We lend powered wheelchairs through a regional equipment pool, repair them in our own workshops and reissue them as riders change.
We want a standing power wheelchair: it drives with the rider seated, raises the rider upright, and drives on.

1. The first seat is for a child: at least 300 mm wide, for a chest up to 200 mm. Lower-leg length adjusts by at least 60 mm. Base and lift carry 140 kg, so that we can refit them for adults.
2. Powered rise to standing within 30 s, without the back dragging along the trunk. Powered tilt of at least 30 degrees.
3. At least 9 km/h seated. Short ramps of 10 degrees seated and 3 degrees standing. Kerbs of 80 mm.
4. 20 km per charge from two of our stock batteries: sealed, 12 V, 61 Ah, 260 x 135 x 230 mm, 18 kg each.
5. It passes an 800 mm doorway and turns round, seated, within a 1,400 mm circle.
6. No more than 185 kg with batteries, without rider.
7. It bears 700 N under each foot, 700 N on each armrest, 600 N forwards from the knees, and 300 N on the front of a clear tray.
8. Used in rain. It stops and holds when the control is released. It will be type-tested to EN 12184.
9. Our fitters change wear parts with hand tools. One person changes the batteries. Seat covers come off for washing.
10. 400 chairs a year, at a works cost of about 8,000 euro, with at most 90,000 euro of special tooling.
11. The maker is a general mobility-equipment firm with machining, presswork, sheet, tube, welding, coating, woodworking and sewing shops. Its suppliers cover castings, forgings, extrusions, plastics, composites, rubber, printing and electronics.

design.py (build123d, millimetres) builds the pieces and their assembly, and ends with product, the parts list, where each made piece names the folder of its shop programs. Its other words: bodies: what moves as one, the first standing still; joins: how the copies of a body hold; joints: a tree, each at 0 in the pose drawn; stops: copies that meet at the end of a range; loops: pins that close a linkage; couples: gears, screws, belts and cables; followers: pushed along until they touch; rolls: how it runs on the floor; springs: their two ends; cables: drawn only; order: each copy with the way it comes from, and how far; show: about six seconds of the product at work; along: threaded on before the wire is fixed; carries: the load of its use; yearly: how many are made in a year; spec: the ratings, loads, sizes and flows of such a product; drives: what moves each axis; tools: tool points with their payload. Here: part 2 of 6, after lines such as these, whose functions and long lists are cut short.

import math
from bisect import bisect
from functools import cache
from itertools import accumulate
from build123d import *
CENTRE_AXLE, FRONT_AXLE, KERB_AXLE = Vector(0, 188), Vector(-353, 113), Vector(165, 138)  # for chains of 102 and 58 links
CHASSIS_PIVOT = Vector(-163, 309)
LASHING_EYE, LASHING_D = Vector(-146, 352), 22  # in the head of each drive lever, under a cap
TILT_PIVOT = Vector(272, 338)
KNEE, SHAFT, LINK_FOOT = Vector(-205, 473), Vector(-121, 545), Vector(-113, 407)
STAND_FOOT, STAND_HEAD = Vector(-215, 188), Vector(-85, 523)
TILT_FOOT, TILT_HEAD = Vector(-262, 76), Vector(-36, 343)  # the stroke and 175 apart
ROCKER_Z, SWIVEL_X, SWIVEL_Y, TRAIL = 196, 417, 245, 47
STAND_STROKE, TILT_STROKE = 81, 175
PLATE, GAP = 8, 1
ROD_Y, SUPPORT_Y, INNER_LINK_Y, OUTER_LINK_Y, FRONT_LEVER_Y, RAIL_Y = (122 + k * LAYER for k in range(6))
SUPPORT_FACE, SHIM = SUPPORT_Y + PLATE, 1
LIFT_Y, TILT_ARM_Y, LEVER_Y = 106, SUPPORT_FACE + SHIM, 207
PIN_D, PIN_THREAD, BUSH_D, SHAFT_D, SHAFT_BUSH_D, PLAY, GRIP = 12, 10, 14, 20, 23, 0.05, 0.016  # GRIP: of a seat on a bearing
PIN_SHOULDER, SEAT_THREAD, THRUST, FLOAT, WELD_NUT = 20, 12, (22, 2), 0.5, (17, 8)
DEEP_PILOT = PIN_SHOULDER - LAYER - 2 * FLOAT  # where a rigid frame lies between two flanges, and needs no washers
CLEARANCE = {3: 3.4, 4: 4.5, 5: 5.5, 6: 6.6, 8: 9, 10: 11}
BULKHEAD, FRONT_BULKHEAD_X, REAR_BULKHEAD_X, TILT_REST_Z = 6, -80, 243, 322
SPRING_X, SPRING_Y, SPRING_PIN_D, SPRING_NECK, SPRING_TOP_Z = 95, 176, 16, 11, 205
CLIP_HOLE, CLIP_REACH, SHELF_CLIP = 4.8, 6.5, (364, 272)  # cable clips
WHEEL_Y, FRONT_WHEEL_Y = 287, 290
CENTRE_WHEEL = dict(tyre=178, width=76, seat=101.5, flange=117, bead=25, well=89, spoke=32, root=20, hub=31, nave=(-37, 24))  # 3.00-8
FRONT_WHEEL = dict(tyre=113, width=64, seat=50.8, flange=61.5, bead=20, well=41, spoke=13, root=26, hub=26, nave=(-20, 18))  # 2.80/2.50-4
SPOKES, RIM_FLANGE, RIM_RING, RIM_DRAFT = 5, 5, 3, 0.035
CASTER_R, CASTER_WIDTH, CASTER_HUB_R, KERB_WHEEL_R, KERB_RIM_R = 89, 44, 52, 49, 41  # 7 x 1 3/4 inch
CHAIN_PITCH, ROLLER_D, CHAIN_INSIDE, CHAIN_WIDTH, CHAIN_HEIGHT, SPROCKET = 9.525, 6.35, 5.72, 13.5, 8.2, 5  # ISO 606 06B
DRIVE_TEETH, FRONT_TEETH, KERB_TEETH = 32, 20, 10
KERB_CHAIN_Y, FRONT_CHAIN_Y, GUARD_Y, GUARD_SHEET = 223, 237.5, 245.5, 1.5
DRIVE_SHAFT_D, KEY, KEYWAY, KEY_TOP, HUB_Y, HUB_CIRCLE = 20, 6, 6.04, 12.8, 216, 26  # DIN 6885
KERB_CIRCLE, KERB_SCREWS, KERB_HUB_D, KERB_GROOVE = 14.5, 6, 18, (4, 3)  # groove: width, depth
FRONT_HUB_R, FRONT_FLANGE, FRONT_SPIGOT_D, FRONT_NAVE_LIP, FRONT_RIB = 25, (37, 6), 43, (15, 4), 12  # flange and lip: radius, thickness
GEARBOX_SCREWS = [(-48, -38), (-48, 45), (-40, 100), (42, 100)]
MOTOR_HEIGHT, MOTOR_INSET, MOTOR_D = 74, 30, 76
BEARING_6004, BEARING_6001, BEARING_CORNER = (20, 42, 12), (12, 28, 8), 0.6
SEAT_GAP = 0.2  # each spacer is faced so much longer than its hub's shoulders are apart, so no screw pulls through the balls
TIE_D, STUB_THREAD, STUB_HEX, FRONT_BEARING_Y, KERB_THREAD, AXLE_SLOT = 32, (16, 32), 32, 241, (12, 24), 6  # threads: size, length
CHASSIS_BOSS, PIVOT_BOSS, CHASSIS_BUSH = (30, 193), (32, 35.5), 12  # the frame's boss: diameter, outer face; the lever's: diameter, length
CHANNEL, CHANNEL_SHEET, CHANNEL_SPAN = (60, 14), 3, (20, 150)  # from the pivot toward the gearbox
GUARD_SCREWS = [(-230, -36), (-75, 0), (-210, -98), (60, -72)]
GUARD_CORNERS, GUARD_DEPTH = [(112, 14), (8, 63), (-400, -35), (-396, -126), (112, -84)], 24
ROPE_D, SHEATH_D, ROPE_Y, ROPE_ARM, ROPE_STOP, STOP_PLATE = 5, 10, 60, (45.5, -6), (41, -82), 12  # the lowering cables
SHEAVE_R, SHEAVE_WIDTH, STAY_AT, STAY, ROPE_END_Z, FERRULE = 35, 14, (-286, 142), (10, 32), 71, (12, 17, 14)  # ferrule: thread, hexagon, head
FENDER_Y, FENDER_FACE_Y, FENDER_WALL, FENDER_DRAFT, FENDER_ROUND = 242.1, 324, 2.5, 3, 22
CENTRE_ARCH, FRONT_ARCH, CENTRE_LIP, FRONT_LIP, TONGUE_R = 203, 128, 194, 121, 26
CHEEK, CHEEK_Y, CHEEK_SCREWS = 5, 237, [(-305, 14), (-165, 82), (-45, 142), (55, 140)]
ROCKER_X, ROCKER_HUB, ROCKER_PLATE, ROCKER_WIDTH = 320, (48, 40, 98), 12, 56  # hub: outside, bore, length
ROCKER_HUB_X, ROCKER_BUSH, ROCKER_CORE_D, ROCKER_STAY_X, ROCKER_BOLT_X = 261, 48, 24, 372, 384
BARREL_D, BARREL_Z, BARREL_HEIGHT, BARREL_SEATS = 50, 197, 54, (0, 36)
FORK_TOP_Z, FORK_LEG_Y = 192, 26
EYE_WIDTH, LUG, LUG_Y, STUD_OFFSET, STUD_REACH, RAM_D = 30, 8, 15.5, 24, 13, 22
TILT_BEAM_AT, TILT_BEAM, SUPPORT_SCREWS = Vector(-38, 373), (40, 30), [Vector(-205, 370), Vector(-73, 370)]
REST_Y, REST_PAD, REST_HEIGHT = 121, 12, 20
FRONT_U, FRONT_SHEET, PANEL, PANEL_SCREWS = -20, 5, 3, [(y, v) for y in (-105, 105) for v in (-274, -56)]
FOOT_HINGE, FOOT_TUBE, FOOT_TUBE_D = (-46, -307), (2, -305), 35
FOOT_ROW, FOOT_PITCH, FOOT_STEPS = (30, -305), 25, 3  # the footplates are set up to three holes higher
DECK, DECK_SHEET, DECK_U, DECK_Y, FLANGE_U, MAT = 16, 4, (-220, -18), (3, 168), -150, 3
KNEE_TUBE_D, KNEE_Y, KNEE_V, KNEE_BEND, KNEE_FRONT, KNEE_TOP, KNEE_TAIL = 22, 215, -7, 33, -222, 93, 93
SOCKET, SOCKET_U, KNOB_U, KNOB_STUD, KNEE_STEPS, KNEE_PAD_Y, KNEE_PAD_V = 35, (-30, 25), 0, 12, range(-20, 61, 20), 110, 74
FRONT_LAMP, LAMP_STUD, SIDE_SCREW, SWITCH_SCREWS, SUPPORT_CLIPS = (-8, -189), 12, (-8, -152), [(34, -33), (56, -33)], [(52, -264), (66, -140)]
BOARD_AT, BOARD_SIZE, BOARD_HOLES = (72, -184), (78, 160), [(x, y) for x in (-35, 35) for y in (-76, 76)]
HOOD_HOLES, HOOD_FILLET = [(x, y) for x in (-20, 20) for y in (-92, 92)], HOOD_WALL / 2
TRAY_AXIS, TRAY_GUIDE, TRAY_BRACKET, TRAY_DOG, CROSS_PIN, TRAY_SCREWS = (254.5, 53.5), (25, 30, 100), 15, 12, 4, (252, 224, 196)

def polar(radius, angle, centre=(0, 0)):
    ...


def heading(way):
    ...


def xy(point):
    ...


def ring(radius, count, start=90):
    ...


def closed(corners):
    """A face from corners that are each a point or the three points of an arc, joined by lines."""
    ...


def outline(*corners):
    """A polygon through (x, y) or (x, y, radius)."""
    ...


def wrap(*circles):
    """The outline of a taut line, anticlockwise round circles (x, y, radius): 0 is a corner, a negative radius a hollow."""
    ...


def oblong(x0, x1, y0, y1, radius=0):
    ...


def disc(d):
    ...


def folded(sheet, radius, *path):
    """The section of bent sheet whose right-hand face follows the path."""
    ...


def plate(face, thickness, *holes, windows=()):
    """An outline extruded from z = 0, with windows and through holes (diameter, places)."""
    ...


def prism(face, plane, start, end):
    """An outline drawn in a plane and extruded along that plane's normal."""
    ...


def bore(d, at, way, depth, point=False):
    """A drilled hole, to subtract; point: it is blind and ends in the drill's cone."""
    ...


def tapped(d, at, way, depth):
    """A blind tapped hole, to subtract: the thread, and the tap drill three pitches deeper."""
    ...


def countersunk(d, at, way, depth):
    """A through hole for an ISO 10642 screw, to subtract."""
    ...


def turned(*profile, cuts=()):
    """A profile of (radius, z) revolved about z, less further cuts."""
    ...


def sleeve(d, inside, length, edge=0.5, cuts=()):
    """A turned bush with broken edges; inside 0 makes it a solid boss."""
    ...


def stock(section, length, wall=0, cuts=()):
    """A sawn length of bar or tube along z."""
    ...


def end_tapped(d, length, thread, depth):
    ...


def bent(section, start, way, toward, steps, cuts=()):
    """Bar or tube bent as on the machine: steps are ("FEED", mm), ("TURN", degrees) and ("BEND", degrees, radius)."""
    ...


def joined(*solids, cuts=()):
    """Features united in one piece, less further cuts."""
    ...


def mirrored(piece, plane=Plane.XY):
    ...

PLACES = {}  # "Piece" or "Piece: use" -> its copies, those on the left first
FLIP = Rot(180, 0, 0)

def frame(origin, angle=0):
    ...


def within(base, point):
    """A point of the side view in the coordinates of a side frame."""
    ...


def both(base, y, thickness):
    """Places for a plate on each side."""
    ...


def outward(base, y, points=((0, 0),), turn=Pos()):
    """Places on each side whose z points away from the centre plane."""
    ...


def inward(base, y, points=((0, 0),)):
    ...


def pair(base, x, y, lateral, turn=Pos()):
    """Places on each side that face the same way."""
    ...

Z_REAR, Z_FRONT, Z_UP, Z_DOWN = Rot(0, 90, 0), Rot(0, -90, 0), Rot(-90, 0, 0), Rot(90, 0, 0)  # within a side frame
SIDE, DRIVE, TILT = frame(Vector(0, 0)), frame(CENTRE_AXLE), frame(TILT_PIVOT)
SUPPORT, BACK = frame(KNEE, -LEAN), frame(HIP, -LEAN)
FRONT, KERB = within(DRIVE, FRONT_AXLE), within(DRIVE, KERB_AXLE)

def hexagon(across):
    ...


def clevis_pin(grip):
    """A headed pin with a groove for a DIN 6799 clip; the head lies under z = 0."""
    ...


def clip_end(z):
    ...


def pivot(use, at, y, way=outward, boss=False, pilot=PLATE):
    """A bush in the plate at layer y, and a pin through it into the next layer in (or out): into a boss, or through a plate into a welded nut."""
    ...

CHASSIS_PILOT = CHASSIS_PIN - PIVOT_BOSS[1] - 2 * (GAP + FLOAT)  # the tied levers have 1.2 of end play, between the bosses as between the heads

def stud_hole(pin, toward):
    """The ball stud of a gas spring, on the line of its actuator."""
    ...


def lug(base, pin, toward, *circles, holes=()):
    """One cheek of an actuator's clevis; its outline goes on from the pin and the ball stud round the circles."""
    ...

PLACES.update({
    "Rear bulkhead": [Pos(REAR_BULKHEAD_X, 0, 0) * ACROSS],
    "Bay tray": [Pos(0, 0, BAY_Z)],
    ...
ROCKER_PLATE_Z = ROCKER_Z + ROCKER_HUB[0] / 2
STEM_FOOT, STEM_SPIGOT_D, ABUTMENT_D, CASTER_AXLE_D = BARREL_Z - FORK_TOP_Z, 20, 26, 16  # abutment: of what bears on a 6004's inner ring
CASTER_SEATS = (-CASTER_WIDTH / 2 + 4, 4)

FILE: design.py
@cache
def make_caster_hub():
    seat, half, r = (BEARING_6001[1] - GRIP) / 2, CASTER_WIDTH / 2 - 4, CASTER_HUB_R
    inner, outer = CASTER_SEATS[0] + BEARING_6001[2], CASTER_SEATS[1] - SEAT_GAP
    hub = turned((seat, -half), (21, -half), (22, -5), (r - 9, -5), (r - 8, -half), (r, -half), (r, half, 2), (r - 8, half, 2), (r - 9, 5), (22, 5), (21, half + 2), (seat, half + 2), (seat, outer), (seat - 2, outer), (seat - 2, inner), (seat, inner))
    return joined(hub, *[Rot(0, 0, k * 60) * prism(oblong(20, r - 6, -2, 2), Plane.XY, -12, 12) for k in range(6)])


@cache
def make_caster_cap():
    r = (BEARING_6001[1] - GRIP) / 2 + 0.02
    return turned((r - 2, -5), (r - 0.5, -5), (r, -4), (r, 0), (20, 0), (19, 4, 3), (0, 5), (0, 2), (r - 2, 2))


@cache
def make_caster_tyre():
    half = CASTER_WIDTH / 2
    return turned((CASTER_HUB_R, 4 - half), (CASTER_HUB_R + 8, -half, 12), (CASTER_R, -half, 19), (CASTER_R, half, 19), (CASTER_HUB_R + 8, half, 12), (CASTER_HUB_R, half - 4))


@cache
def make_spacer(d, wall, length):
    return stock(disc(d), length, wall)


@cache
def make_swivel_spacer():
    return sleeve(ABUTMENT_D, BEARING_6004[0] + 0.2, BARREL_SEATS[1] - BEARING_6004[2])


@cache
def make_caster_spacer():
    return sleeve(CASTER_AXLE_D, BEARING_6001[0] + 0.2, CASTER_SEATS[1] - CASTER_SEATS[0] - BEARING_6001[2], edge=0.3)


SWIVELS = [Pos(SWIVEL_X, side * SWIVEL_Y, 0) for side in (-1, 1)]
CASTER = frame(Vector(SWIVEL_X - TRAIL, CASTER_R))
ROCKER_AXIS = Pos(ROCKER_HUB_X, 0, ROCKER_Z) * Z_REAR
SWIVEL_TOP = BARREL_Z + BARREL_SEATS[1] + BEARING_6004[2]
CASTER_END = SWIVEL_Y + CASTER_SEATS[1] + BEARING_6001[2]
PLACES.update({
    "Rocker": [Pos(ROCKER_X, 0, ROCKER_PLATE_Z)],
    "Rocker hub": [ROCKER_AXIS],
    "Rubber bush": [ROCKER_AXIS * Pos(0, 0, z) for z in (0, ROCKER_BUSH + 2)],
    "Rubber bush core": [ROCKER_AXIS * Pos(0, 0, z - 1) for z in (0, ROCKER_BUSH + 2)],
    "Rocker sleeve": [ROCKER_AXIS * Pos(0, 0, ROCKER_HUB[2] + 1)],
    "Rocker bolt": [Pos(ROCKER_BOLT_X, 0, ROCKER_Z) * Z_REAR],
    "Barrel": [at * Pos(0, 0, BARREL_Z) for at in SWIVELS],
    "Barrel cap": [at * Pos(0, 0, BARREL_Z + BARREL_HEIGHT) for at in SWIVELS],
    "Fork left": [SWIVELS[0] * Pos(0, 0, FORK_TOP_Z)],
    "Fork right": [SWIVELS[1] * Pos(0, 0, FORK_TOP_Z)],
    "Swivel stem": [at * Pos(0, 0, FORK_TOP_Z) for at in SWIVELS],
    "Swivel spacer": [at * Pos(0, 0, BARREL_Z + BEARING_6004[2]) for at in SWIVELS],
    "Axle washer: swivel": [at * Pos(0, 0, SWIVEL_TOP) for at in SWIVELS],
    "Button screw M8x16: swivel": [at * Pos(0, 0, SWIVEL_TOP + 3) for at in SWIVELS],
    "Caster axle": outward(CASTER, SWIVEL_Y - FORK_LEG_Y),
    "Caster hub": outward(CASTER, SWIVEL_Y),
    "Caster tyre": outward(CASTER, SWIVEL_Y),
    "Caster cap": outward(CASTER, SWIVEL_Y + CASTER_WIDTH / 2 - 2),
    "Caster spacer": outward(CASTER, SWIVEL_Y + CASTER_SEATS[0] + BEARING_6001[2]),
    "Washer M8: caster": outward(CASTER, CASTER_END),
    "Button screw M8x16: caster": outward(CASTER, CASTER_END + 1.6),
})
for part in ("inner", "outer"):
    for k, use in enumerate(("lower", "upper")):
        PLACES[f"Bearing 6004 {part}: swivel {use}"] = [at * Pos(0, 0, BARREL_Z + BARREL_SEATS[k]) for at in SWIVELS]
    for k, use in enumerate(("inside", "outside")):
        PLACES[f"Bearing 6001 {part}: caster {use}"] = outward(CASTER, SWIVEL_Y + CASTER_SEATS[k])

# ---- Drive levers, gearmotors and chains
LEVER_FACE = LEVER_Y + PLATE
ARCH_TOP_Y = FENDER_FACE_Y - FENDER_ROUND


def axle_slot(axle, d):
    """An axle is clamped in a slot along its chain, which is tensioned so."""
    along = Vector(*axle).normalized() * AXLE_SLOT
    return wrap(*[(*xy(Vector(*axle) + along * side), d / 2 + 0.1) for side in (-1, 1)])


LEVER_PIVOT, PIVOT_BOSS_Y = within(DRIVE, CHASSIS_PIVOT), CHASSIS_BOSS[1] + GAP + FLOAT
CHANNEL_LINE = frame(CHASSIS_PIVOT, heading(Vector(*GEARBOX_SCREWS[2]) - Vector(*LEVER_PIVOT)))


@cache
def make_drive_lever():
    """It closes the chain guard from the inside."""
    spring, eye = (SPRING_X, SPRING_TOP_Z - CENTRE_AXLE.Y), within(DRIVE, LASHING_EYE)
    face = wrap((-384, -48, 14), (-382, -110, 14), (*KERB, 26), (*spring, 17), (70, 41, -12), (70, 107, -12), (*CHEEK_SCREWS[-1], 14), (-105, 172, -20), (*eye, 18), (-192, 152, -20))
    windows = [wrap((-215, 32, 12), (-125, 52, 14)), axle_slot(FRONT, STUB_THREAD[0]), axle_slot(KERB, KERB_THREAD[0])]
    return plate(face, PLATE, (PIVOT_BOSS[0] + 0.2, [LEVER_PIVOT]), (LASHING_D, [eye]), (40.2, [(0, 0)]), (10.2, [spring]), (CLEARANCE[8], GEARBOX_SCREWS), (6, GUARD_SCREWS), (CLEARANCE[5], CHEEK_SCREWS[:1]), (5, CHEEK_SCREWS[1:]), windows=windows)


@cache
def make_lever_cap():
    """A domed blanking plug, whose slit skirt snaps behind the lever; its head stands on z = 0."""
    r, tip = LASHING_D / 2 - 0.2, -PLATE - 3
    slits = [Rot(0, 0, angle) * prism(oblong(-12, 12, -1, 1), Plane.XY, tip, -1) for angle in (0, 60, 120)]
    return turned((r - 1.3, tip), (r - 0.3, tip), (r + 0.7, -PLATE - 0.6), (r + 0.7, -PLATE - 0.1), (r, -PLATE - 0.1), (r, 0), (14, 0), (14, 1), (9, 5, 8), (0, 6), (0, 3), (r - 1.3, 1), cuts=slits)


@cache
def make_lever_channel():
    """Welded on the lever, it makes a box from the pivot to the gearbox, which 290 N m in a turn twist by 0.2 degrees. A gearbox screw is reached through it."""
    (start, end), half, depth, sheet = CHANNEL_SPAN, CHANNEL[0] / 2, CHANNEL[1], CHANNEL_SHEET
    tongue, screw = half - 2 * sheet - 1, (Vector(*GEARBOX_SCREWS[2]) - Vector(*LEVER_PIVOT)).length
    with BuildPart() as channel:
        add(prism(folded(sheet, sheet, (half, 0), (half, depth), (-half, depth), (-half, 0)), Plane.YZ, start, end))
        add(prism(wrap((0, 0, tongue), (start, -tongue, 0), (start, tongue, 0)), Plane.XY, depth - sheet, depth))
        add([bore(d, (x, 0, 0), (0, 0, 1), depth) for d, x in ((PIVOT_BOSS[0] + 0.2, 0), (18, screw))], mode=Mode.SUBTRACT)
    return channel.part


@cache
def make_pivot_boss(allowance=0):
    """It is welded into lever and channel, and then reamed for a bush at each end. 145 N m press their edges with 34 MPa."""
    return sleeve(PIVOT_BOSS[0], SHAFT_BUSH_D - 2 * allowance, PIVOT_BOSS[1])


TIE_PINS = [side * (ROPE_Y + step * (SHEAVE_WIDTH + CROSS_PIN + 1) / 2) for side in (1, -1) for step in (1, -1)]


@cache
def make_lever_tie():
    """The front stubs screw into its ends, while a bar in the middle hole holds it. Cross pins keep the sheaves in place."""
    across = [(8, 0)] + [(CROSS_PIN, y) for y in TIE_PINS]
    return joined(end_tapped(TIE_D, 2 * LEVER_Y, STUB_THREAD[0], STUB_THREAD[1] - PLATE + 4), cuts=[bore(d, (0, -TIE_D, LEVER_Y + y), (0, 1, 0), 2 * TIE_D) for d, y in across])


@cache
def make_rope_sheave():
    """The rope's turn round it halves the pull. Its deep flanges keep a slack rope in."""
    rim, floor, hole, half, groove = SHEAVE_R + 10, SHEAVE_R - ROPE_D / 2, TIE_D / 2 + 0.15, SHEAVE_WIDTH / 2, ROPE_D / 2 + 0.5
    return turned((hole, -half), (rim - 1, -half), (rim, 1 - half), (rim, -groove), (floor, -groove), (floor, groove), (rim, groove), (rim, half - 1), (rim - 1, half), (hole, half))


def threaded_end(thread, length):
    """Of an axle; it lies under z = 0."""
    return [(0, -length), (thread / 2 - 1, -length), (thread / 2, 1 - length), (thread / 2, 0)]


FRONT_NAVE = [FRONT_WHEEL_Y + z for z in FRONT_WHEEL["nave"]]
FRONT_END_Y = FRONT_NAVE[1] - FRONT_NAVE_LIP[1]  # the outer bearing's outer face
FRONT_SEATS = (FRONT_BEARING_Y, FRONT_END_Y - BEARING_6004[2])


@cache
def make_front_stub():
    """From hexagon bar. Its collar reaches through the sprocket, as far as the inner bearing."""
    r, collar, shoulder, end = BEARING_6004[0] / 2, ABUTMENT_D / 2, FRONT_BEARING_Y - LEVER_FACE, FRONT_END_Y - LEVER_FACE - 0.3
    profile = [*threaded_end(*STUB_THREAD), (STUB_HEX, 0), (STUB_HEX, 12), (14, 12), (14, shoulder - 2), (collar, shoulder - 1), (collar, shoulder), (r, shoulder, BEARING_CORNER), (r, end - 0.5), (r - 0.5, end), (0, end)]
    with BuildPart() as stub:
        add(turned(*profile, cuts=[tapped(8, (0, 0, end), (0, 0, -1), 16)]))
        add(prism(hexagon(STUB_HEX), Plane.XY, -STUB_THREAD[1], end), mode=Mode.INTERSECT)
    return stub.part


@cache
def make_gearmotor_left():
    """Right-angle gearbox, motor and brake; the origin is on the output axis, in the mounting face."""
    along, r = Plane((0, MOTOR_HEIGHT, -MOTOR_INSET), z_dir=(1, 0, 0)), MOTOR_D / 2
    motor = turned((0, 58), (r, 58), (r, 72), (r - 1, 72), (r - 1, 212), (r, 212), (r, 236), (r - 5, 238), (r - 5, 246), (r - 2, 246), (r - 2, 288, 8), (0, 288))
    box = prism(outline((-58, -48, 10), (58, -48, 24), (58, 114, 10), (-58, 114, 14)), Plane.XY, -67, 0)
    brushes = [along * bore(20, (0, 0, 224), xy(polar(1, angle)) + (0,), r + 3) for angle in (45, 135, 225, 315)]
    return joined(box, along * motor, *brushes, bore(40, (0, 0, 0), (0, 0, 1), 5), cuts=[bore(25.1, (0, 0, 5), (0, 0, -1), 55), *[bore(8, (*p, 0), (0, 0, -1), 16) for p in GEARBOX_SCREWS]])


@cache
def make_gearmotor_right():
    return mirrored(make_gearmotor_left())


@cache
def make_release_arm():
    """The brake's release arm, a bent rod on its side."""
    return bent(disc(5), (0, 0, 0), (0, 0, 1), (0, 1, 0), [("FEED", 2), ("BEND", 90, 4), ("FEED", 32), ("TURN", -90), ("BEND", 100, 6), ("FEED", 34), ("BEND", 80, 8), ("FEED", 30)])


SHAFT_END_Y, KEY_Y, CAP_SEAT = WHEEL_Y + 11.5, (220, 290), (44, 12)
CAP_LEAD, CAP_LEAD_ANGLE = 1.5, 20  # the lead-in for a cap's O-ring, ISO 3601-2
CAP_MOUTH_R = CAP_SEAT[0] / 2 + CAP_LEAD * math.tan(math.radians(CAP_LEAD_ANGLE))


@cache
def make_drive_shaft():
    r, shoulder, end = (DRIVE_SHAFT_D - 0.02) / 2, HUB_Y - LEVER_Y, SHAFT_END_Y - LEVER_Y
    keyway = prism(oblong(KEY_TOP - 0.3 - KEY, 12, -KEY / 2, KEY / 2), Plane.XY, KEY_Y[0] - LEVER_Y, KEY_Y[1] - LEVER_Y)
    return turned((0, -49.5), (12.5, -49.5), (12.5, shoulder), (r, shoulder), (r, end - 1), (r - 1, end), (0, end), cuts=[keyway, bore(8, (0, 0, end), (0, 0, -1), 20)])


@cache
def make_key():
    return stock(oblong(KEY_TOP - 0.3 - KEY, KEY_TOP - 0.3, -KEY / 2, KEY / 2), KEY_Y[1] - KEY_Y[0])


def keyway(start, end):
    return prism(oblong(0, KEY_TOP, -KEYWAY / 2, KEYWAY / 2), Plane.XY, start, end)


HUB_FLANGE = (KERB_CHAIN_Y + SPROCKET / 2 - HUB_Y, FRONT_CHAIN_Y - SPROCKET / 2 - HUB_Y)


@cache
def make_sprocket_hub():
    r, (low, high), end = DRIVE_SHAFT_D / 2, HUB_FLANGE, WHEEL_Y + CENTRE_WHEEL["nave"][0] - HUB_Y
    screws = [bore(6, (*p, low), (0, 0, 1), high - low) for p in ring(HUB_CIRCLE, 6, 0)]
    return turned((r, 0), (17.5, 0), (18, 0.5), (18, low), (34, low), (34, high), (18, high), (18, end - 0.5), (17.5, end), (r, end), cuts=[keyway(0, end), *screws])


def pitch_radius(teeth):
    return CHAIN_PITCH / 2 / math.sin(math.pi / teeth)


def teeth_outline(teeth):
    """Roller seats of 120 degrees on the pitch circle, and straight flanks."""
    r, seat, corners = pitch_radius(teeth), ROLLER_D / 2 + 0.1, []
    for k in range(teeth):
        angle = k * 360 / teeth
        corners.append([polar(seat, angle + turn, xy(polar(r, angle))) for turn in (240, 180, 120)])
        corners += [[polar(r * math.cos(math.pi / teeth) + 2.8, angle + (180 + side * 14) / teeth)] for side in (-1, 1)]
    return closed(corners)


@cache
def make_drive_sprocket():
    return plate(teeth_outline(DRIVE_TEETH), SPROCKET, (36.2, [(0, 0)]), (CLEARANCE[6], ring(HUB_CIRCLE, 3, 0)))


def toothed(blank, teeth, low):
    """A turned blank, with teeth cut into the disc that starts at z = low."""
    with BuildPart() as wheel:
        add(blank)
        with BuildSketch(Plane.XY.offset(low)):
            Circle(2 * pitch_radius(teeth))
            add(teeth_outline(teeth), mode=Mode.SUBTRACT)
        extrude(amount=SPROCKET, mode=Mode.SUBTRACT)
    return wheel.part


FRONT_TEETH_Y = FRONT_CHAIN_Y - SPROCKET / 2
FRONT_FLANGE_Y = FRONT_NAVE[0] - FRONT_FLANGE[1]
FRONT_SCREWS = ring(pitch_radius(FRONT_TEETH), SPOKES, 0)  # a key reaches each through the gap between two teeth
SPROCKET_SPIGOT = (FRONT_SPIGOT_D - 0.03, FRONT_NAVE[0] - FRONT_TEETH_Y, FRONT_SEATS[1] - 0.1 - FRONT_TEETH_Y)  # diameter, from, to
SPROCKET_SEAT = (BEARING_6004[1] - GRIP, FRONT_BEARING_Y - FRONT_TEETH_Y, FRONT_BEARING_Y + BEARING_6004[2] + SEAT_GAP - FRONT_TEETH_Y)


@cache
def front_sprocket_blank(allowance=0):
    """allowance: what is left a side on the seat and the spigot, which are ground once the teeth are hardened."""
    (spigot, face, end), (seat, start, floor) = [(d / 2, near, far) for d, near, far in (SPROCKET_SPIGOT, SPROCKET_SEAT)]
    rim, flange, land = FRONT_FLANGE[0], FRONT_FLANGE_Y - FRONT_TEETH_Y, BEARING_6004[1] / 2 - 2
    return turned((seat + 0.5, 0), (rim, 0), (rim, SPROCKET), (FRONT_HUB_R, SPROCKET), (FRONT_HUB_R, flange), (rim, flange), (rim, face), (spigot + allowance, face), (spigot + allowance, end - 1 - allowance),
                  (spigot - 1, end), (land, end), (land, floor), (seat - allowance, floor), (seat - allowance, start + 2 * allowance), (seat + 0.5, start - 1))


@cache
def make_front_sprocket():
    """It is the wheel's hub too. The inner bearing lies beside the teeth, and takes 3.1 kN of its 5 at a kerb; the spigot centres the rim and shuts in the outer bearing."""
    return joined(toothed(front_sprocket_blank(), FRONT_TEETH, 0), cuts=[bore(CLEARANCE[6], (*p, FRONT_FLANGE_Y - FRONT_TEETH_Y), (0, 0, 1), FRONT_FLANGE[1]) for p in FRONT_SCREWS])


@cache
def make_chain(teeth, axle):
    """Riveted endless, so it has no joining link. Side plates as two bands, and the rollers; the drive sprocket is at the origin."""
    big, small, half, distance = pitch_radius(DRIVE_TEETH), pitch_radius(teeth), CHAIN_HEIGHT / 2, Vector(*axle).length
    band = wrap((0, 0, big + half), (distance, 0, small + half)) - wrap((0, 0, big - half), (distance, 0, small - half))
    slope = math.degrees(math.acos((big - small) / distance))
    rollers = []
    for side in (-1, 1):
        start, end = polar(big, side * slope), polar(small, side * slope, (distance, 0))
        count = int((end - start).length / CHAIN_PITCH)
        rollers += [xy(start + (end - start).normalized() * CHAIN_PITCH * k) for k in range(3, count - 1)]
    turn = 90 - heading(Vector(*axle))
    rollers += [(x, y) for x, y in ring(big, DRIVE_TEETH, turn) if x < big * math.cos(math.radians(slope))]
    rollers += [(distance + x, y) for x, y in ring(small, teeth, turn) if x > small * math.cos(math.radians(slope))]
    with BuildPart() as chain:
        add([prism(band.face(), Plane.XY, side * CHAIN_INSIDE / 2, side * CHAIN_WIDTH / 2) for side in (-1, 1)])
        with Locations(*rollers):
            Cylinder(ROLLER_D / 2, CHAIN_WIDTH - 2)
    return chain.part


KERB_COLLAR, KERB_HUB_Y, KERB_WHEEL_Y, KERB_HUB_LENGTH, KERB_WEB = 3, LEVER_FACE + 4, (235, 247), 25.5, 6
KERB_CLIP_Y = KERB_HUB_Y + KERB_HUB_LENGTH + 1.3


@cache
def make_kerb_pin():
    return turned(*threaded_end(*KERB_THREAD), (10, 0), (10, KERB_COLLAR), ((PIN_D - PLAY) / 2, KERB_COLLAR), *clip_end(KERB_CLIP_Y - LEVER_FACE))


KERB_TEETH_Z, KERB_FLANGE = KERB_CHAIN_Y - SPROCKET / 2 - KERB_HUB_Y, (20, 4)  # flange: radius, thickness
KERB_HOLES = ring(KERB_CIRCLE, KERB_SCREWS, 0)


@cache
def kerb_sprocket_blank():
    r, (rim, thickness), face, low = KERB_HUB_D / 2, KERB_FLANGE, KERB_WHEEL_Y[0] - KERB_HUB_Y, KERB_TEETH_Z
    return turned((BUSH_D / 2, 0), (r, 0), (r, low), (rim, low), (rim, low + SPROCKET), (r + 1, low + SPROCKET), (r + 1, face - thickness), (rim, face - thickness), (rim, face), (r, face), (r, KERB_HUB_LENGTH), (BUSH_D / 2, KERB_HUB_LENGTH))


@cache
def make_kerb_sprocket():
    """Teeth, hub and the wheel's flange in one piece, so that no weld lies on the bushes' seat."""
    return joined(toothed(kerb_sprocket_blank(), KERB_TEETH, KERB_TEETH_Z), cuts=[bore(5, (*p, KERB_WHEEL_Y[0] - KERB_HUB_Y), (0, 0, -1), KERB_FLANGE[1]) for p in KERB_HOLES])


def kerb_seat():
    """Where the wheel and its tyre meet, rising along z: a groove keys the rubber."""
    r, width, (groove, depth) = KERB_RIM_R, KERB_WHEEL_Y[1] - KERB_WHEEL_Y[0], KERB_GROOVE
    low, high = (width - groove) / 2, (width + groove) / 2
    return [(r, 0), (r, low), (r - depth, low), (r - depth, high), (r, high), (r, width)]


@cache
def make_kerb_wheel():
    inside, width, web, hole = KERB_RIM_R - 6, KERB_WHEEL_Y[1] - KERB_WHEEL_Y[0], KERB_WEB, KERB_HUB_D / 2 + 0.02
    holes = [bore(d, (*p, 0), (0, 0, 1), web) for d, places in ((CLEARANCE[5], KERB_HOLES), (12, ring(27, 6, 0))) for p in places]
    return turned((hole, 0), *kerb_seat(), (inside, width), (inside, web), (hole, web), cuts=holes)


@cache
def make_kerb_tyre():
    """It is vulcanised on to the primed wheel."""
    r, width = KERB_WHEEL_R, KERB_WHEEL_Y[1] - KERB_WHEEL_Y[0]
    return turned((r - 0.2, 0, 3), (r, width / 2), (r - 0.2, width, 3), *kerb_seat()[::-1])


def guard_half(side):
    """The upper (1) or lower (-1) half of a pan over both chains, open toward the kerb wheel. They meet on the axles, and so close round the hubs. The inner face is on z = 0."""
    sheet, nose = GUARD_SHEET, (GUARD_CORNERS[2][0] + GUARD_CORNERS[3][0]) / 2
    seam = [(x, y + side * FLOAT / 2) for x, y in ((nose, FRONT[1]), FRONT, (0, 0), (GUARD_CORNERS[0][0], 0))]
    rim = [*GUARD_CORNERS[:3], seam[0]] if side > 0 else [seam[0], *GUARD_CORNERS[3:]]
    corners, flange = [Vector(*corner) for corner in rim], folded(sheet, sheet, (2 * sheet + 1, sheet - GUARD_DEPTH), (2 * sheet + 1, sheet), (0, sheet))
    with BuildPart() as guard:
        add(plate(outline(*rim, *seam[1:][::side]), sheet, (CLEARANCE[6], GUARD_SCREWS), (42, [(0, 0)]), (2 * (FRONT_HUB_R + AXLE_SLOT + 2), [FRONT])))
        for start, end in zip(corners, corners[1:]):
            along = (end - start).normalized()
            add(prism(flange, Plane(end, x_dir=(along.Y, -along.X, 0), z_dir=-along), 2, (end - start).length - 2))
    return guard.part


@cache
def make_chain_guard_left():
    return guard_half(1)


@cache
def make_chain_guard_right():
    return mirrored(make_chain_guard_left())


@cache
def make_lower_guard_left():
    return guard_half(-1)


@cache
def make_lower_guard_right():
    return mirrored(make_lower_guard_left())


@cache
def make_guard_spacer():
    return make_spacer(12, 2.5, GUARD_Y - LEVER_FACE)


# ---- Wheels
def spoke_star(wheel, inset):
    tip, half, corners = wheel["seat"] - 4, wheel["spoke"] / 2 - inset, []
    for k in range(SPOKES):
        angle = k * 360 / SPOKES
        corners += [xy(polar(half, angle + turn, xy(polar(tip, angle)))) for turn in (-90, 90)]
        corners.append((*xy(polar(half / math.sin(math.pi / SPOKES), angle + 180 / SPOKES)), wheel["root"] * 0.5 + 4 + inset))
    return outline(*corners)


def rim_parting(wheel):
    return wheel["bead"] - 11


def rim_casting(wheel, extra=0):
    """The five-spoke rim without its bores; extra is the machining stock on seat and end faces."""
    seat, flange, bead, well, hub, (low, high) = (wheel[k] for k in ("seat", "flange", "bead", "well", "hub", "nave"))
    split, top = rim_parting(wheel), bead + RIM_FLANGE
    draft = lambda z: abs(z - split) * RIM_DRAFT
    widest = flange + draft(top)
    outside = [(seat + extra, -bead - extra), (seat + extra + 1.5, split - 8), (widest, split - 3), (widest, split)] if extra else [(seat - 1, -bead), (seat, 1 - bead), (seat, bead), (widest - draft(bead), bead)]
    barrel = turned((well + draft(-bead - extra), -bead - extra), *outside, (flange, top, 2), (well + 8, top, 4), (well + draft(bead - 4), bead - 4, 4), (well, split))
    nave = turned((0, low - extra), (hub - draft(low - extra) + draft(low), low - extra), (hub + draft(low), split), (hub + draft(low) - draft(high + extra), high + extra), (0, high + extra))
    spokes = Solid.make_loft([(Pos(0, 0, split + z) * spoke_star(wheel, abs(z) * slope)).outer_wire() for z, slope in ((-10, 0.06), (0, 0), (4, 0.5))], ruled=True)
    half = lambda z: FRONT_RIB / 2 + draft(low) - draft(z)
    rib = Solid.make_loft([(Pos(0, 0, z) * oblong(hub - 4, well + 3, -half(z), half(z))).outer_wire() for z in (low - extra, split)], ruled=True)  # for a screw of the sprocket
    return joined(barrel, nave, spokes, *[Rot(0, 0, k * 360 / SPOKES) * rib for k in range(SPOKES) if wheel is FRONT_WHEEL])


def ring_circle(wheel):
    return round((wheel["well"] + wheel["seat"]) / 2 + 0.4, 1)


def ring_screws(wheel):
    return ring(ring_circle(wheel), SPOKES, 0)


@cache
def make_centre_rim():
    wheel, (low, high) = CENTRE_WHEEL, CENTRE_WHEEL["nave"]
    r, floor = CAP_SEAT[0] / 2, high - CAP_SEAT[1]
    cap_seat = turned((0, floor), (r, floor), (r, high - CAP_LEAD), (CAP_MOUTH_R, high), (0, high))
    bores = [bore(DRIVE_SHAFT_D, (0, 0, low), (0, 0, 1), high - low), cap_seat, keyway(low, high)]
    return joined(rim_casting(wheel), cuts=bores + [tapped(4, (*p, -wheel["bead"]), (0, 0, 1), 10) for p in ring_screws(wheel)])


# From the inner end: the sprocket's spigot, the outer bearing, and a lip that clears its inner ring; each (diameter, depth).
FRONT_BORES = [(FRONT_SPIGOT_D, FRONT_SEATS[1] - FRONT_NAVE[0]), (BEARING_6004[1] - GRIP, FRONT_END_Y - FRONT_NAVE[0]), (2 * FRONT_NAVE_LIP[0], FRONT_NAVE[1] - FRONT_NAVE[0])]


@cache
def make_front_rim():
    wheel, low = FRONT_WHEEL, FRONT_WHEEL["nave"][0]
    bores = [bore(d, (0, 0, low), (0, 0, 1), depth) for d, depth in FRONT_BORES]
    screws = [tapped(4, (*p, -wheel["bead"]), (0, 0, 1), 10) for p in ring_screws(wheel)] + [tapped(6, (*p, low), (0, 0, 1), 16) for p in FRONT_SCREWS]
    return joined(rim_casting(wheel), cuts=bores + screws)


def clamp_ring(wheel):
    return plate(disc(2 * wheel["flange"]), RIM_RING, (2 * wheel["well"] - 2, [(0, 0)]), (CLEARANCE[4], ring_screws(wheel)))


@cache
def make_centre_ring():
    return clamp_ring(CENTRE_WHEEL)


@cache
def make_front_ring():
    return clamp_ring(FRONT_WHEEL)


def tyre(wheel, blocks, depth, groove):
    r, half, bead, lip = wheel["tyre"], wheel["width"] / 2, wheel["bead"], wheel["flange"] + 1
    flank = [(wheel["seat"], bead), (lip, bead), (lip + 5, half, 14), (r, half, 0.7 * half), (r, 6.5), (r - 2.5, 6), (r - 2.5, 3.5), (r, 3)]
    notch = outline((r - 0.85 * half, half + 1), (r - 0.24 * half - depth, 0.78 * half - depth), (r - depth, 8), (r + 1, 8), (r + 1, half + 1))
    notches = [Rot(0, 0, (k + shift) * 360 / blocks) * flip * prism(notch, Plane.XZ, -groove / 2, groove / 2) for k in range(blocks) for shift, flip in ((0, Pos()), (0.5, FLIP))]
    return turned(*flank, *[(c[0], -c[1], *c[2:]) for c in flank[::-1]], cuts=[notches])


@cache
def make_centre_tyre():
    return tyre(CENTRE_WHEEL, 64, 3, 5)


@cache
def make_front_tyre():
    return tyre(FRONT_WHEEL, 48, 1.2, 2)

def cap_plug():
    """Of a cap that an O-ring holds in its seat, rising to z = 0; the groove squeezes a 2 mm cord by 15%."""
    plug = CAP_SEAT[0] / 2
    land, floor = plug - 0.1, plug - 1.7
    return [(plug - 5, -6), (plug - 0.6, -6), (land, -5.5), (land, -4.5), (floor, -4.5), (floor, -1.9), (land, -1.9), (land, 0)]


@cache
def make_hub_cap():
    r, plug = CENTRE_WHEEL["hub"], cap_plug()
    return turned(*plug, (r, 0), (r, 5), (r - 4, 9), (14, 11), (0, 11), (0, 3), (plug[0][0], 3))


@cache
def make_cap_ring():
    with BuildPart() as cord:
        Torus(CAP_SEAT[0] / 2 - 1, 1)
    return cord.part


@cache
def make_front_spacer():
    return sleeve(ABUTMENT_D, BEARING_6004[0] + 0.2, FRONT_SEATS[1] - FRONT_SEATS[0] - BEARING_6004[2])


@cache
def make_axle_washer():
    return sleeve(ABUTMENT_D, 8.5, 3)


# ---- Fenders, about the centre axle; z is the distance from the centre plane
FENDER_X, FENDER_BASE_Y, WEB_AT, WEB_SLOPE, SHROUD_CUT = (-459, 219), 200, (-293, 40), 20, ((178, 79), (232, 101))


@cache
def fender_body(wall):
    """Two arches, the web between them and the motor shroud: the outside, or with a wall the inside."""
    lean, face = math.tan(math.radians(FENDER_DRAFT)), FENDER_FACE_Y - wall
    arch = lambda r: turned((0, FENDER_BASE_Y), (r - wall + (ARCH_TOP_Y - FENDER_BASE_Y) * lean, FENDER_BASE_Y), (r - wall - (face - ARCH_TOP_Y) * lean, face, FENDER_ROUND - wall), (0, face))
    inset = lambda profile: profile if not wall else Face(profile.outer_wire().offset_2d(-wall))
    web = inset(outline((14, 190), (2, 268, 40), (-50, 321, 40), (-160, 321), (-160, 190)))
    shroud = inset(outline((152, 190), (132, 262, 30), (88, 292, 30), (-60, 296), (-60, 190)))
    tail = inset(outline((80, 180), (FENDER_X[1] + 4, 180), (FENDER_X[1] - 5, 298, 22), (80, 330)))
    web_plane = Plane((*WEB_AT, 0), x_dir=polar(1, WEB_SLOPE + 90), z_dir=polar(1, WEB_SLOPE))
    with BuildPart() as motor_cover:
        add(prism(shroud, Plane.YZ, 90, 230))
        add(prism(tail, Plane.XZ, -200, 200), mode=Mode.INTERSECT)
        fillet(motor_cover.edges().sort_by(lambda edge: edge.distance_to((FENDER_X[1], 145, 225)))[0], 8 - wall)
    return joined(arch(CENTRE_ARCH), Pos(*FRONT) * arch(FRONT_ARCH), prism(web, web_plane, -40, 155), motor_cover.part)


def fender_outline():
    """What the trimming leaves: the wheel openings, and the tongue between them."""
    front, a, b = Vector(*FRONT), CENTRE_LIP + TONGUE_R, FRONT_LIP + TONGUE_R
    tongue = polar(a, heading(front) - math.degrees(math.acos((a * a + front.length**2 - b * b) / (2 * a * front.length))))
    tip = polar(FRONT_LIP, math.degrees(math.acos((FENDER_X[0] - FRONT[0]) / FRONT_LIP)), FRONT)
    heel = polar(CENTRE_LIP, heading(Vector(*SHROUD_CUT[0])))
    return wrap((*xy(tip), 0), (*FRONT, -FRONT_LIP), (*xy(tongue), TONGUE_R), (0, 0, -CENTRE_LIP), (*xy(heel), 0), (*SHROUD_CUT[1], 0), (SHROUD_CUT[1][0], 240, 0), (FENDER_X[0], 240, 0))


@cache
def make_fender_left():
    with BuildPart() as fender:
        add(fender_body(0))
        add(fender_body(FENDER_WALL), mode=Mode.SUBTRACT)
        add(prism(fender_outline(), Plane.XY, FENDER_Y, FENDER_FACE_Y + 1), mode=Mode.INTERSECT)
    return fender.part


@cache
def make_fender_right():
    return mirrored(make_fender_left(), Plane.XZ)


@cache
def make_fender_cheek():
    """The fender's inner wall, above the chain guard."""
    side = outline((-450, 0), (-280, 0), (-215, 28, 40), (-80, 124, 60), (140, 124), (140, 240), (-450, 240))
    face = (fender_body(0) & Pos(0, 0, FENDER_Y) * side).faces()[0].moved(Pos(0, 0, -FENDER_Y))
    return plate(face if face.normal_at().Z > 0 else -face, CHEEK, (CLEARANCE[5], CHEEK_SCREWS))


@cache
def make_fender_spacer():
    return make_spacer(12, 3, CHEEK_Y - LEVER_FACE)


def wheel_places(axle, y, points=((0, 0),), turn=Pos(), angle=90):
    """Places that turn with a wheel, whose first spoke points up."""
    return [at * Pos(*p, 0) * turn for at in outward(frame(axle, angle), y) for p in points]


CAP_Y = WHEEL_Y + CENTRE_WHEEL["nave"][1]
PLACES.update({
    "Drive lever": both(DRIVE, LEVER_Y, PLATE),
    "Lever channel": outward(CHANNEL_LINE, LEVER_FACE),
    "Lever cap": outward(SIDE, LEVER_FACE, [LASHING_EYE]),
    "Pivot boss": outward(CHANNEL_LINE, PIVOT_BOSS_Y),
    "Chassis bush: inside": outward(CHANNEL_LINE, PIVOT_BOSS_Y),
    "Chassis bush: outside": inward(CHANNEL_LINE, PIVOT_BOSS_Y + PIVOT_BOSS[1]),
    "Chassis pin": outward(CHANNEL_LINE, CHASSIS_BOSS[1] - CHASSIS_PILOT),
    "Front stub": outward(DRIVE, LEVER_FACE, [FRONT]),
    "Spring pin": inward(frame(Vector(SPRING_X, SPRING_TOP_Z)), LEVER_Y),
    "Lever tie": [DRIVE * Pos(*FRONT, -LEVER_Y)],
    "Rope sheave": pair(DRIVE, *FRONT, ROPE_Y),
    "Tie pin": [DRIVE * Pos(*FRONT, y) * Z_UP * Pos(0, 0, -TIE_D / 2 - 4) for y in TIE_PINS],
    "Gearmotor left": [DRIVE * Pos(0, 0, LEVER_Y)],
    "Gearmotor right": [DRIVE * Pos(0, 0, -LEVER_Y)],
    "Release arm": [DRIVE * Pos(256, MOTOR_HEIGHT, side * (LEVER_Y - MOTOR_INSET + MOTOR_D / 2 - 2)) * turn for side, turn in ((1, Pos()), (-1, FLIP))],
    "Button screw M8x20: gearbox": outward(DRIVE, LEVER_FACE, GEARBOX_SCREWS),
    "Drive shaft": wheel_places(CENTRE_AXLE, LEVER_Y),
    "Key": wheel_places(CENTRE_AXLE, KEY_Y[0]),
    "Sprocket hub": wheel_places(CENTRE_AXLE, HUB_Y),
    "Drive sprocket: kerb": wheel_places(CENTRE_AXLE, KERB_CHAIN_Y - SPROCKET / 2, turn=Rot(0, 0, 180)),
    "Drive sprocket: front": wheel_places(CENTRE_AXLE, FRONT_CHAIN_Y - SPROCKET / 2),
    "Button screw M6x12: kerb sprocket": wheel_places(CENTRE_AXLE, KERB_CHAIN_Y - SPROCKET / 2, ring(HUB_CIRCLE, 3, 60), FLIP),
    "Button screw M6x12: drive sprocket": wheel_places(CENTRE_AXLE, FRONT_CHAIN_Y + SPROCKET / 2, ring(HUB_CIRCLE, 3, 0)),
    "Front chain": pair(frame(CENTRE_AXLE, heading(FRONT_AXLE - CENTRE_AXLE)), 0, 0, FRONT_CHAIN_Y),
    "Kerb chain": pair(frame(CENTRE_AXLE, heading(KERB_AXLE - CENTRE_AXLE)), 0, 0, KERB_CHAIN_Y),
    "Kerb sprocket": wheel_places(KERB_AXLE, KERB_HUB_Y),
    "Kerb wheel": wheel_places(KERB_AXLE, KERB_WHEEL_Y[0]),
    "Kerb tyre": wheel_places(KERB_AXLE, KERB_WHEEL_Y[0]),
    "Button screw M5x10: kerb wheel": wheel_places(KERB_AXLE, KERB_WHEEL_Y[0] + KERB_WEB, KERB_HOLES),
    "Pivot bush: kerb inside": outward(DRIVE, KERB_HUB_Y, [KERB]),
    "Pivot bush: kerb outside": inward(DRIVE, KERB_HUB_Y + KERB_HUB_LENGTH, [KERB]),
    "Kerb pin": outward(DRIVE, LEVER_FACE, [KERB]),
    "Washer M12": inward(DRIVE, LEVER_Y, [KERB]),
    "Nut M12": inward(DRIVE, LEVER_Y - 2.5, [KERB]),
    "Clip: kerb": outward(DRIVE, KERB_CLIP_Y + 0.1, [KERB]),
    "Guard spacer": outward(DRIVE, LEVER_FACE, GUARD_SCREWS),
    "Chain guard left": [DRIVE * Pos(0, 0, GUARD_Y)],
    "Chain guard right": [DRIVE * Pos(0, 0, -GUARD_Y)],
    "Lower guard left": [DRIVE * Pos(0, 0, GUARD_Y)],
    "Lower guard right": [DRIVE * Pos(0, 0, -GUARD_Y)],
    "Button screw M6x40: chain guard": outward(DRIVE, GUARD_Y + GUARD_SHEET, GUARD_SCREWS),
    "Centre rim": wheel_places(CENTRE_AXLE, WHEEL_Y),
    "Centre tyre": wheel_places(CENTRE_AXLE, WHEEL_Y),
    "Centre ring": wheel_places(CENTRE_AXLE, WHEEL_Y - CENTRE_WHEEL["bead"] - RIM_RING),
    "Button screw M4x10: centre ring": wheel_places(CENTRE_AXLE, WHEEL_Y - CENTRE_WHEEL["bead"] - RIM_RING, ring_screws(CENTRE_WHEEL), FLIP),
    "Wide washer M8": wheel_places(CENTRE_AXLE, CAP_Y - CAP_SEAT[1]),
    "Button screw M8x16: centre wheel": wheel_places(CENTRE_AXLE, CAP_Y - CAP_SEAT[1] + 2),
    "Hub cap": wheel_places(CENTRE_AXLE, CAP_Y),
    "Cap ring: wheel": wheel_places(CENTRE_AXLE, CAP_Y - 3.2),
    "Front rim": wheel_places(FRONT_AXLE, FRONT_WHEEL_Y),
    "Front tyre": wheel_places(FRONT_AXLE, FRONT_WHEEL_Y),
    "Front ring": wheel_places(FRONT_AXLE, FRONT_WHEEL_Y - FRONT_WHEEL["bead"] - RIM_RING),
    "Button screw M4x10: front ring": wheel_places(FRONT_AXLE, FRONT_WHEEL_Y - FRONT_WHEEL["bead"] - RIM_RING, ring_screws(FRONT_WHEEL), FLIP),
    "Front sprocket": wheel_places(FRONT_AXLE, FRONT_TEETH_Y),
    "Button screw M6x20: front sprocket": wheel_places(FRONT_AXLE, FRONT_FLANGE_Y, FRONT_SCREWS, FLIP),
    "Front spacer": wheel_places(FRONT_AXLE, FRONT_BEARING_Y + BEARING_6004[2]),
    "Axle washer: front": wheel_places(FRONT_AXLE, FRONT_END_Y),
    "Axle bolt": wheel_places(FRONT_AXLE, FRONT_END_Y + 3),
    "Fender left": [DRIVE],
    "Fender right": [DRIVE * FLIP],
    "Fender cheek": both(DRIVE, CHEEK_Y, CHEEK),
    "Fender spacer: front": outward(DRIVE, LEVER_FACE, CHEEK_SCREWS[:1]),
    "Fender spacer: rear": outward(DRIVE, LEVER_FACE, CHEEK_SCREWS[1:]),
    "Button screw M5x35": outward(DRIVE, CHEEK_Y + CHEEK, CHEEK_SCREWS[1:]),
    "Button screw M5x45": inward(DRIVE, LEVER_Y, CHEEK_SCREWS[:1]),  # behind the front tyre, so it goes in from inside
    "Lock nut: fender": outward(DRIVE, CHEEK_Y + CHEEK, CHEEK_SCREWS[:1]),
})
for part in ("inner", "outer"):
    for use, y in zip(("inside", "outside"), FRONT_SEATS):
        PLACES[f"Bearing 6004 {part}: front {use}"] = wheel_places(FRONT_AXLE, y)


# ---- Actuators and gas springs. Along x from the foot's pin.
STAND_LENGTH, TILT_LENGTH = (STAND_HEAD - STAND_FOOT).length, (TILT_HEAD - TILT_FOOT).length
STAND_LINE, TILT_LINE = frame(STAND_FOOT, heading(STAND_HEAD - STAND_FOOT)), frame(TILT_FOOT, heading(TILT_HEAD - TILT_FOOT))
STAND_CLOSED = round(STAND_LENGTH - STAND_STROKE)
LUG_FACE = LUG_Y + LUG
STUD_Y = LUG_FACE + STUD_REACH
ALONG = Plane.YZ.location  # turns z to x
ACTUATOR_MOTOR = (88, 37)


def eye(reach):
    return plate(wrap((0, 0, 13), (reach, 0, 13)), EYE_WIDTH, (PIN_D, [(0, 0)])).moved(Pos(0, 0, -EYE_WIDTH / 2))


@cache
def make_actuator_case(closed_length):
    """Eye, tube, worm gearbox and the motor, which lies across the chair."""
    end, (x, y) = closed_length - 24, ACTUATOR_MOTOR
    tube = ALONG * turned((0, 44), (18, 44), (18, end - 20), (15, end - 16), (15, end), (RAM_D / 2 + PLAY, end), (RAM_D / 2 + PLAY, 50), (0, 50))
    gearbox = prism(wrap((x - 8, 14, 26), (x + 4, y, 23)) & oblong(40, 130, 12.5, 70), Plane.XY, -21, 21)
    motor = Pos(x, y, 0) * turned((0, -118), (12, -118), (22, -112, 4), (22, -20), (0, -20))
    return joined(eye(34), tube, gearbox, motor)


@cache
def make_actuator_ram(closed_length):
    """The origin is at its eye."""
    return joined(eye(-8), bore(RAM_D, (-12, 0, 0), (-1, 0, 0), closed_length - 64))


def ball_socket():
    """End fitting for a 10 mm ball stud, DIN 71805; the stud enters from -z."""
    return turned((4.6, -5), (7, -5), (8, -3), (8, 8, 5), (0, 8), (0, 5.05), (5.05, 5.05, 5), (5.05, 0), (4.6, -2.2))


@cache
def make_gas_tube(closed_length):
    end = closed_length - 2 * STUD_OFFSET - 14
    return joined(ball_socket(), ALONG * turned((0, 6), (4, 6), (4, 11), (9, 13), (9, end), (4.05, end), (4.05, 14), (0, 14)))


@cache
def make_gas_rod(closed_length):
    """The origin is at its ball."""
    return joined(ball_socket(), bore(8, (-6, 0, 0), (-1, 0, 0), closed_length - 2 * STUD_OFFSET - 28))


@cache
def make_ball_stud():
    """DIN 71803, 10 mm ball, M8; the origin is the ball's centre."""
    with BuildPart() as stud:
        Sphere(5)
        add(turned((0, -STUD_REACH - LUG), (4, -STUD_REACH - LUG), (4, -STUD_REACH), (3, -STUD_REACH), (3, -3), (0, -3)))
        add(prism(hexagon(13), Plane.XY, -STUD_REACH, 4 - STUD_REACH))
    return stud.part


@cache
def make_actuator_pin():
    return clevis_pin(2 * LUG_FACE + 0.1)


for name, line, length, flip in (("Stand", STAND_LINE, STAND_LENGTH, Pos()), ("Tilt", TILT_LINE, TILT_LENGTH, FLIP)):
    PLACES[f"{name} actuator"], PLACES[f"{name} ram"] = [line * flip], [line * Pos(length, 0, 0)]
    PLACES[f"{name} gas spring"] = outward(line, STUD_Y, [(STUD_OFFSET, 0)])
    PLACES[f"{name} gas rod"] = outward(line, STUD_Y, [(length - STUD_OFFSET, 0)])
    for use, pin, stud in (("foot", 0, STUD_OFFSET), ("head", length, length - STUD_OFFSET)):
        PLACES[f"{name} ball stud: {use}"] = outward(line, STUD_Y, [(stud, 0)])
        PLACES[f"Actuator pin: {name.lower()} {use}"] = [line * Pos(pin, 0, LUG_FACE) * FLIP]
        PLACES[f"Clip: {name.lower()} {use}"] = [line * Pos(pin, 0, -LUG_FACE - 0.2) * FLIP * Rot(0, 0, 0 if (name, use) == ("Tilt", "head") else 90)]


# ---- Tilt frame
SUPPORT_BOLT = (10, 25)  # it has 0.5 of room a side in both plates, and clamps them by a welded nut


@cache
def make_tilt_arm():
    at = lambda x, z, r: (x - TILT_PIVOT.X, z - TILT_PIVOT.Y, r)
    face = wrap(at(-227, 364, 12), at(-140, TILT_REST_Z + 20, 20), at(TILT_PIVOT.X, TILT_PIVOT.Y, TILT_PIVOT.Y - TILT_REST_Z), at(125, 394, -40), at(38, 358, 38), at(-12, 448, -60), at(-229, 378, 10))
    row = [within(TILT, p + Vector(shift, 0)) for p in SUPPORT_SCREWS for shift in (0, -20)]
    return plate(face, PLATE, (BUSH_D, [(0, 0)]), (CLEARANCE[SUPPORT_BOLT[0]], row))


@cache
def make_support_shim():
    """The support is 2 narrower than the tilt frame. A shim to suit, 0.5, 1 or 1.5 thick, drops over the bolts on each side."""
    (front, rear), r = (p.X for p in SUPPORT_SCREWS), CLEARANCE[SUPPORT_BOLT[0]] / 2
    return plate(oblong(front - 12, rear + 12, -12, 12, 3), SHIM, windows=[wrap((x, 0, r), (x, -20, r)) for x in (front, rear)])


@cache
def make_tilt_beam():
    width, height = TILT_BEAM
    return stock(oblong(-width / 2, width / 2, -height / 2, height / 2, 4.5), 2 * TILT_ARM_Y, 3)


@cache
def make_tilt_head_lug():
    """It hangs under the tilt beam."""
    (x, z), half = xy(TILT_BEAM_AT - TILT_HEAD), TILT_BEAM[0] / 2
    top, (u, v) = z - TILT_BEAM[1] / 2, xy(stud_hole(TILT_HEAD, TILT_FOOT) - TILT_HEAD)
    return plate(wrap((u, v, 11), (0, 0, 14), (x + half - 3, top, 0), (x - half, top, 0)), LUG, (PIN_D, [(0, 0)]), (8, [(u, v)]))


@cache
def make_rest_pad():
    """Its buffer carries the lowered seat, so that road shocks pass the linkage and the actuator by."""
    return plate(oblong(-16, 16, -16, 16, 4), REST_PAD, (8, [(0, 0)]))


REST_Z = TILT_BEAM_AT.Y + TILT_BEAM[1] / 2
pivot("tilt", TILT, TILT_ARM_Y, inward, boss=True, pilot=DEEP_PILOT)
PLACES.update({
    "Tilt arm": both(TILT, TILT_ARM_Y, PLATE),
    "Tilt beam": [frame(TILT_BEAM_AT) * Pos(0, 0, -TILT_ARM_Y)],
    "Tilt head lug": both(frame(TILT_HEAD), LUG_Y, LUG),
    "Rest pad": pair(SIDE, TILT_BEAM_AT.X, REST_Z, REST_Y, Z_UP),
    "Seat buffer": pair(SIDE, TILT_BEAM_AT.X, REST_Z + REST_PAD, REST_Y, Z_UP),
    "Support shim": both(SIDE * Pos(0, SUPPORT_SCREWS[0].Y), SUPPORT_FACE, SHIM),
    "Support bolt": outward(SIDE, TILT_ARM_Y + PLATE, SUPPORT_SCREWS),
    "Weld nut: support": inward(SIDE, SUPPORT_Y, SUPPORT_SCREWS),
})

# ---- Support, footplates and knee support
FACING = Rot(0, -90, 0)  # within a side frame: a plate across the chair, its x to the left, its z forward
FOOT_ARM_TOP, FRONT_V, SOCKET_V = FOOT_HINGE[1] + DECK, (-282, -48), KNEE_V - SOCKET / 2
FOOT_HOLES = [(FOOT_ROW[0], FOOT_ROW[1] + k * FOOT_PITCH) for k in range(2 * FOOT_STEPS + 1)]
FOOT_SCREWS = FOOT_HOLES[0], FOOT_HOLES[FOOT_STEPS]


@cache
def make_support_plate():
    foot, mounts = within(SUPPORT, LINK_FOOT), [within(SUPPORT, p) for p in SUPPORT_SCREWS]
    face = wrap((0, 0, -FRONT_U), (*FOOT_TUBE, FOOT_TUBE[0] - FRONT_U), (*FOOT_ROW, 20), (135, -200, -60), (*mounts[1], 14), (*foot, 16), (42, 10, -22))
    return plate(face, PLATE, (BUSH_D, [(0, 0)]), (PIN_D, [foot]), (CLEARANCE[SUPPORT_BOLT[0]], mounts), (8, FOOT_HOLES), (LAMP_STUD, [FRONT_LAMP]), (5, [SIDE_SCREW]), (9, SWITCH_SCREWS), (10, [FOOT_TUBE]), (CLIP_HOLE, SUPPORT_CLIPS))


@cache
def make_foot_bracket_left():
    """It carries the footplates' hinge and the arm on which one rests, and is screwed to a row of holes to suit the lower leg."""
    face = wrap((*FOOT_SCREWS[1], 14), (FOOT_ROW[0] - 22, FOOT_ARM_TOP + 8, -8), (-195, FOOT_ARM_TOP - 8, 8), (FOOT_HINGE[0], -318, 14), (FOOT_ROW[0] - 4, -312, 18))
    return joined(plate(face, PLATE, (PIN_D + 0.2, [FOOT_HINGE])), cuts=[countersunk(8, (*p, PLATE), (0, 0, -1), PLATE) for p in FOOT_SCREWS])


@cache
def make_foot_bracket_right():
    return mirrored(make_foot_bracket_left(), Plane.XZ)


BOARD_POSTS, HOOD_SCREWS = ([(BOARD_AT[0] + x, BOARD_AT[1] + y) for x, y in places] for places in (BOARD_HOLES, HOOD_HOLES))


@cache
def make_front_plate():
    return plate(oblong(-SUPPORT_Y, SUPPORT_Y, *FRONT_V), FRONT_SHEET, (5, PANEL_SCREWS), (4.2, BOARD_POSTS), (4, HOOD_SCREWS))


@cache
def make_front_panel():
    return plate(oblong(-SUPPORT_Y - PLATE, SUPPORT_Y + PLATE, FRONT_V[0], FRONT_V[1] + 8, 12), PANEL, (CLEARANCE[5], PANEL_SCREWS))


@cache
def make_rope_stop():
    """The adjusters of the made-up cables drop into its notches, each between two nuts."""
    u, r = ROPE_STOP[0], FERRULE[0] / 2 + 0.25
    return plate(oblong(FRONT_U + FRONT_SHEET, u + 16, -SUPPORT_Y, SUPPORT_Y), STOP_PLATE, windows=[wrap((u, y, r), (u + 30, y, r)) for y in (ROPE_Y, -ROPE_Y)])


# With the seat down, a thimble's pin is 60 from its adjuster's tip; the rope's eye and ferrule take 50, and the adjuster is set 6 either way.
ADJUSTER_V = ROPE_STOP[1] - 12


@cache
def make_foot_tube():
    return make_spacer(FOOT_TUBE_D, 5, 2 * SUPPORT_Y)


@cache
def make_stand_foot_lug():
    return lug(SUPPORT * Pos(*FOOT_TUBE), STAND_FOOT, STAND_HEAD, "pin", "stud", (0, 0, 25), holes=[(FOOT_TUBE_D + 0.3, [(0, 0)])])


FOOT_ROD_Y = DECK_Y[1] + 0.3
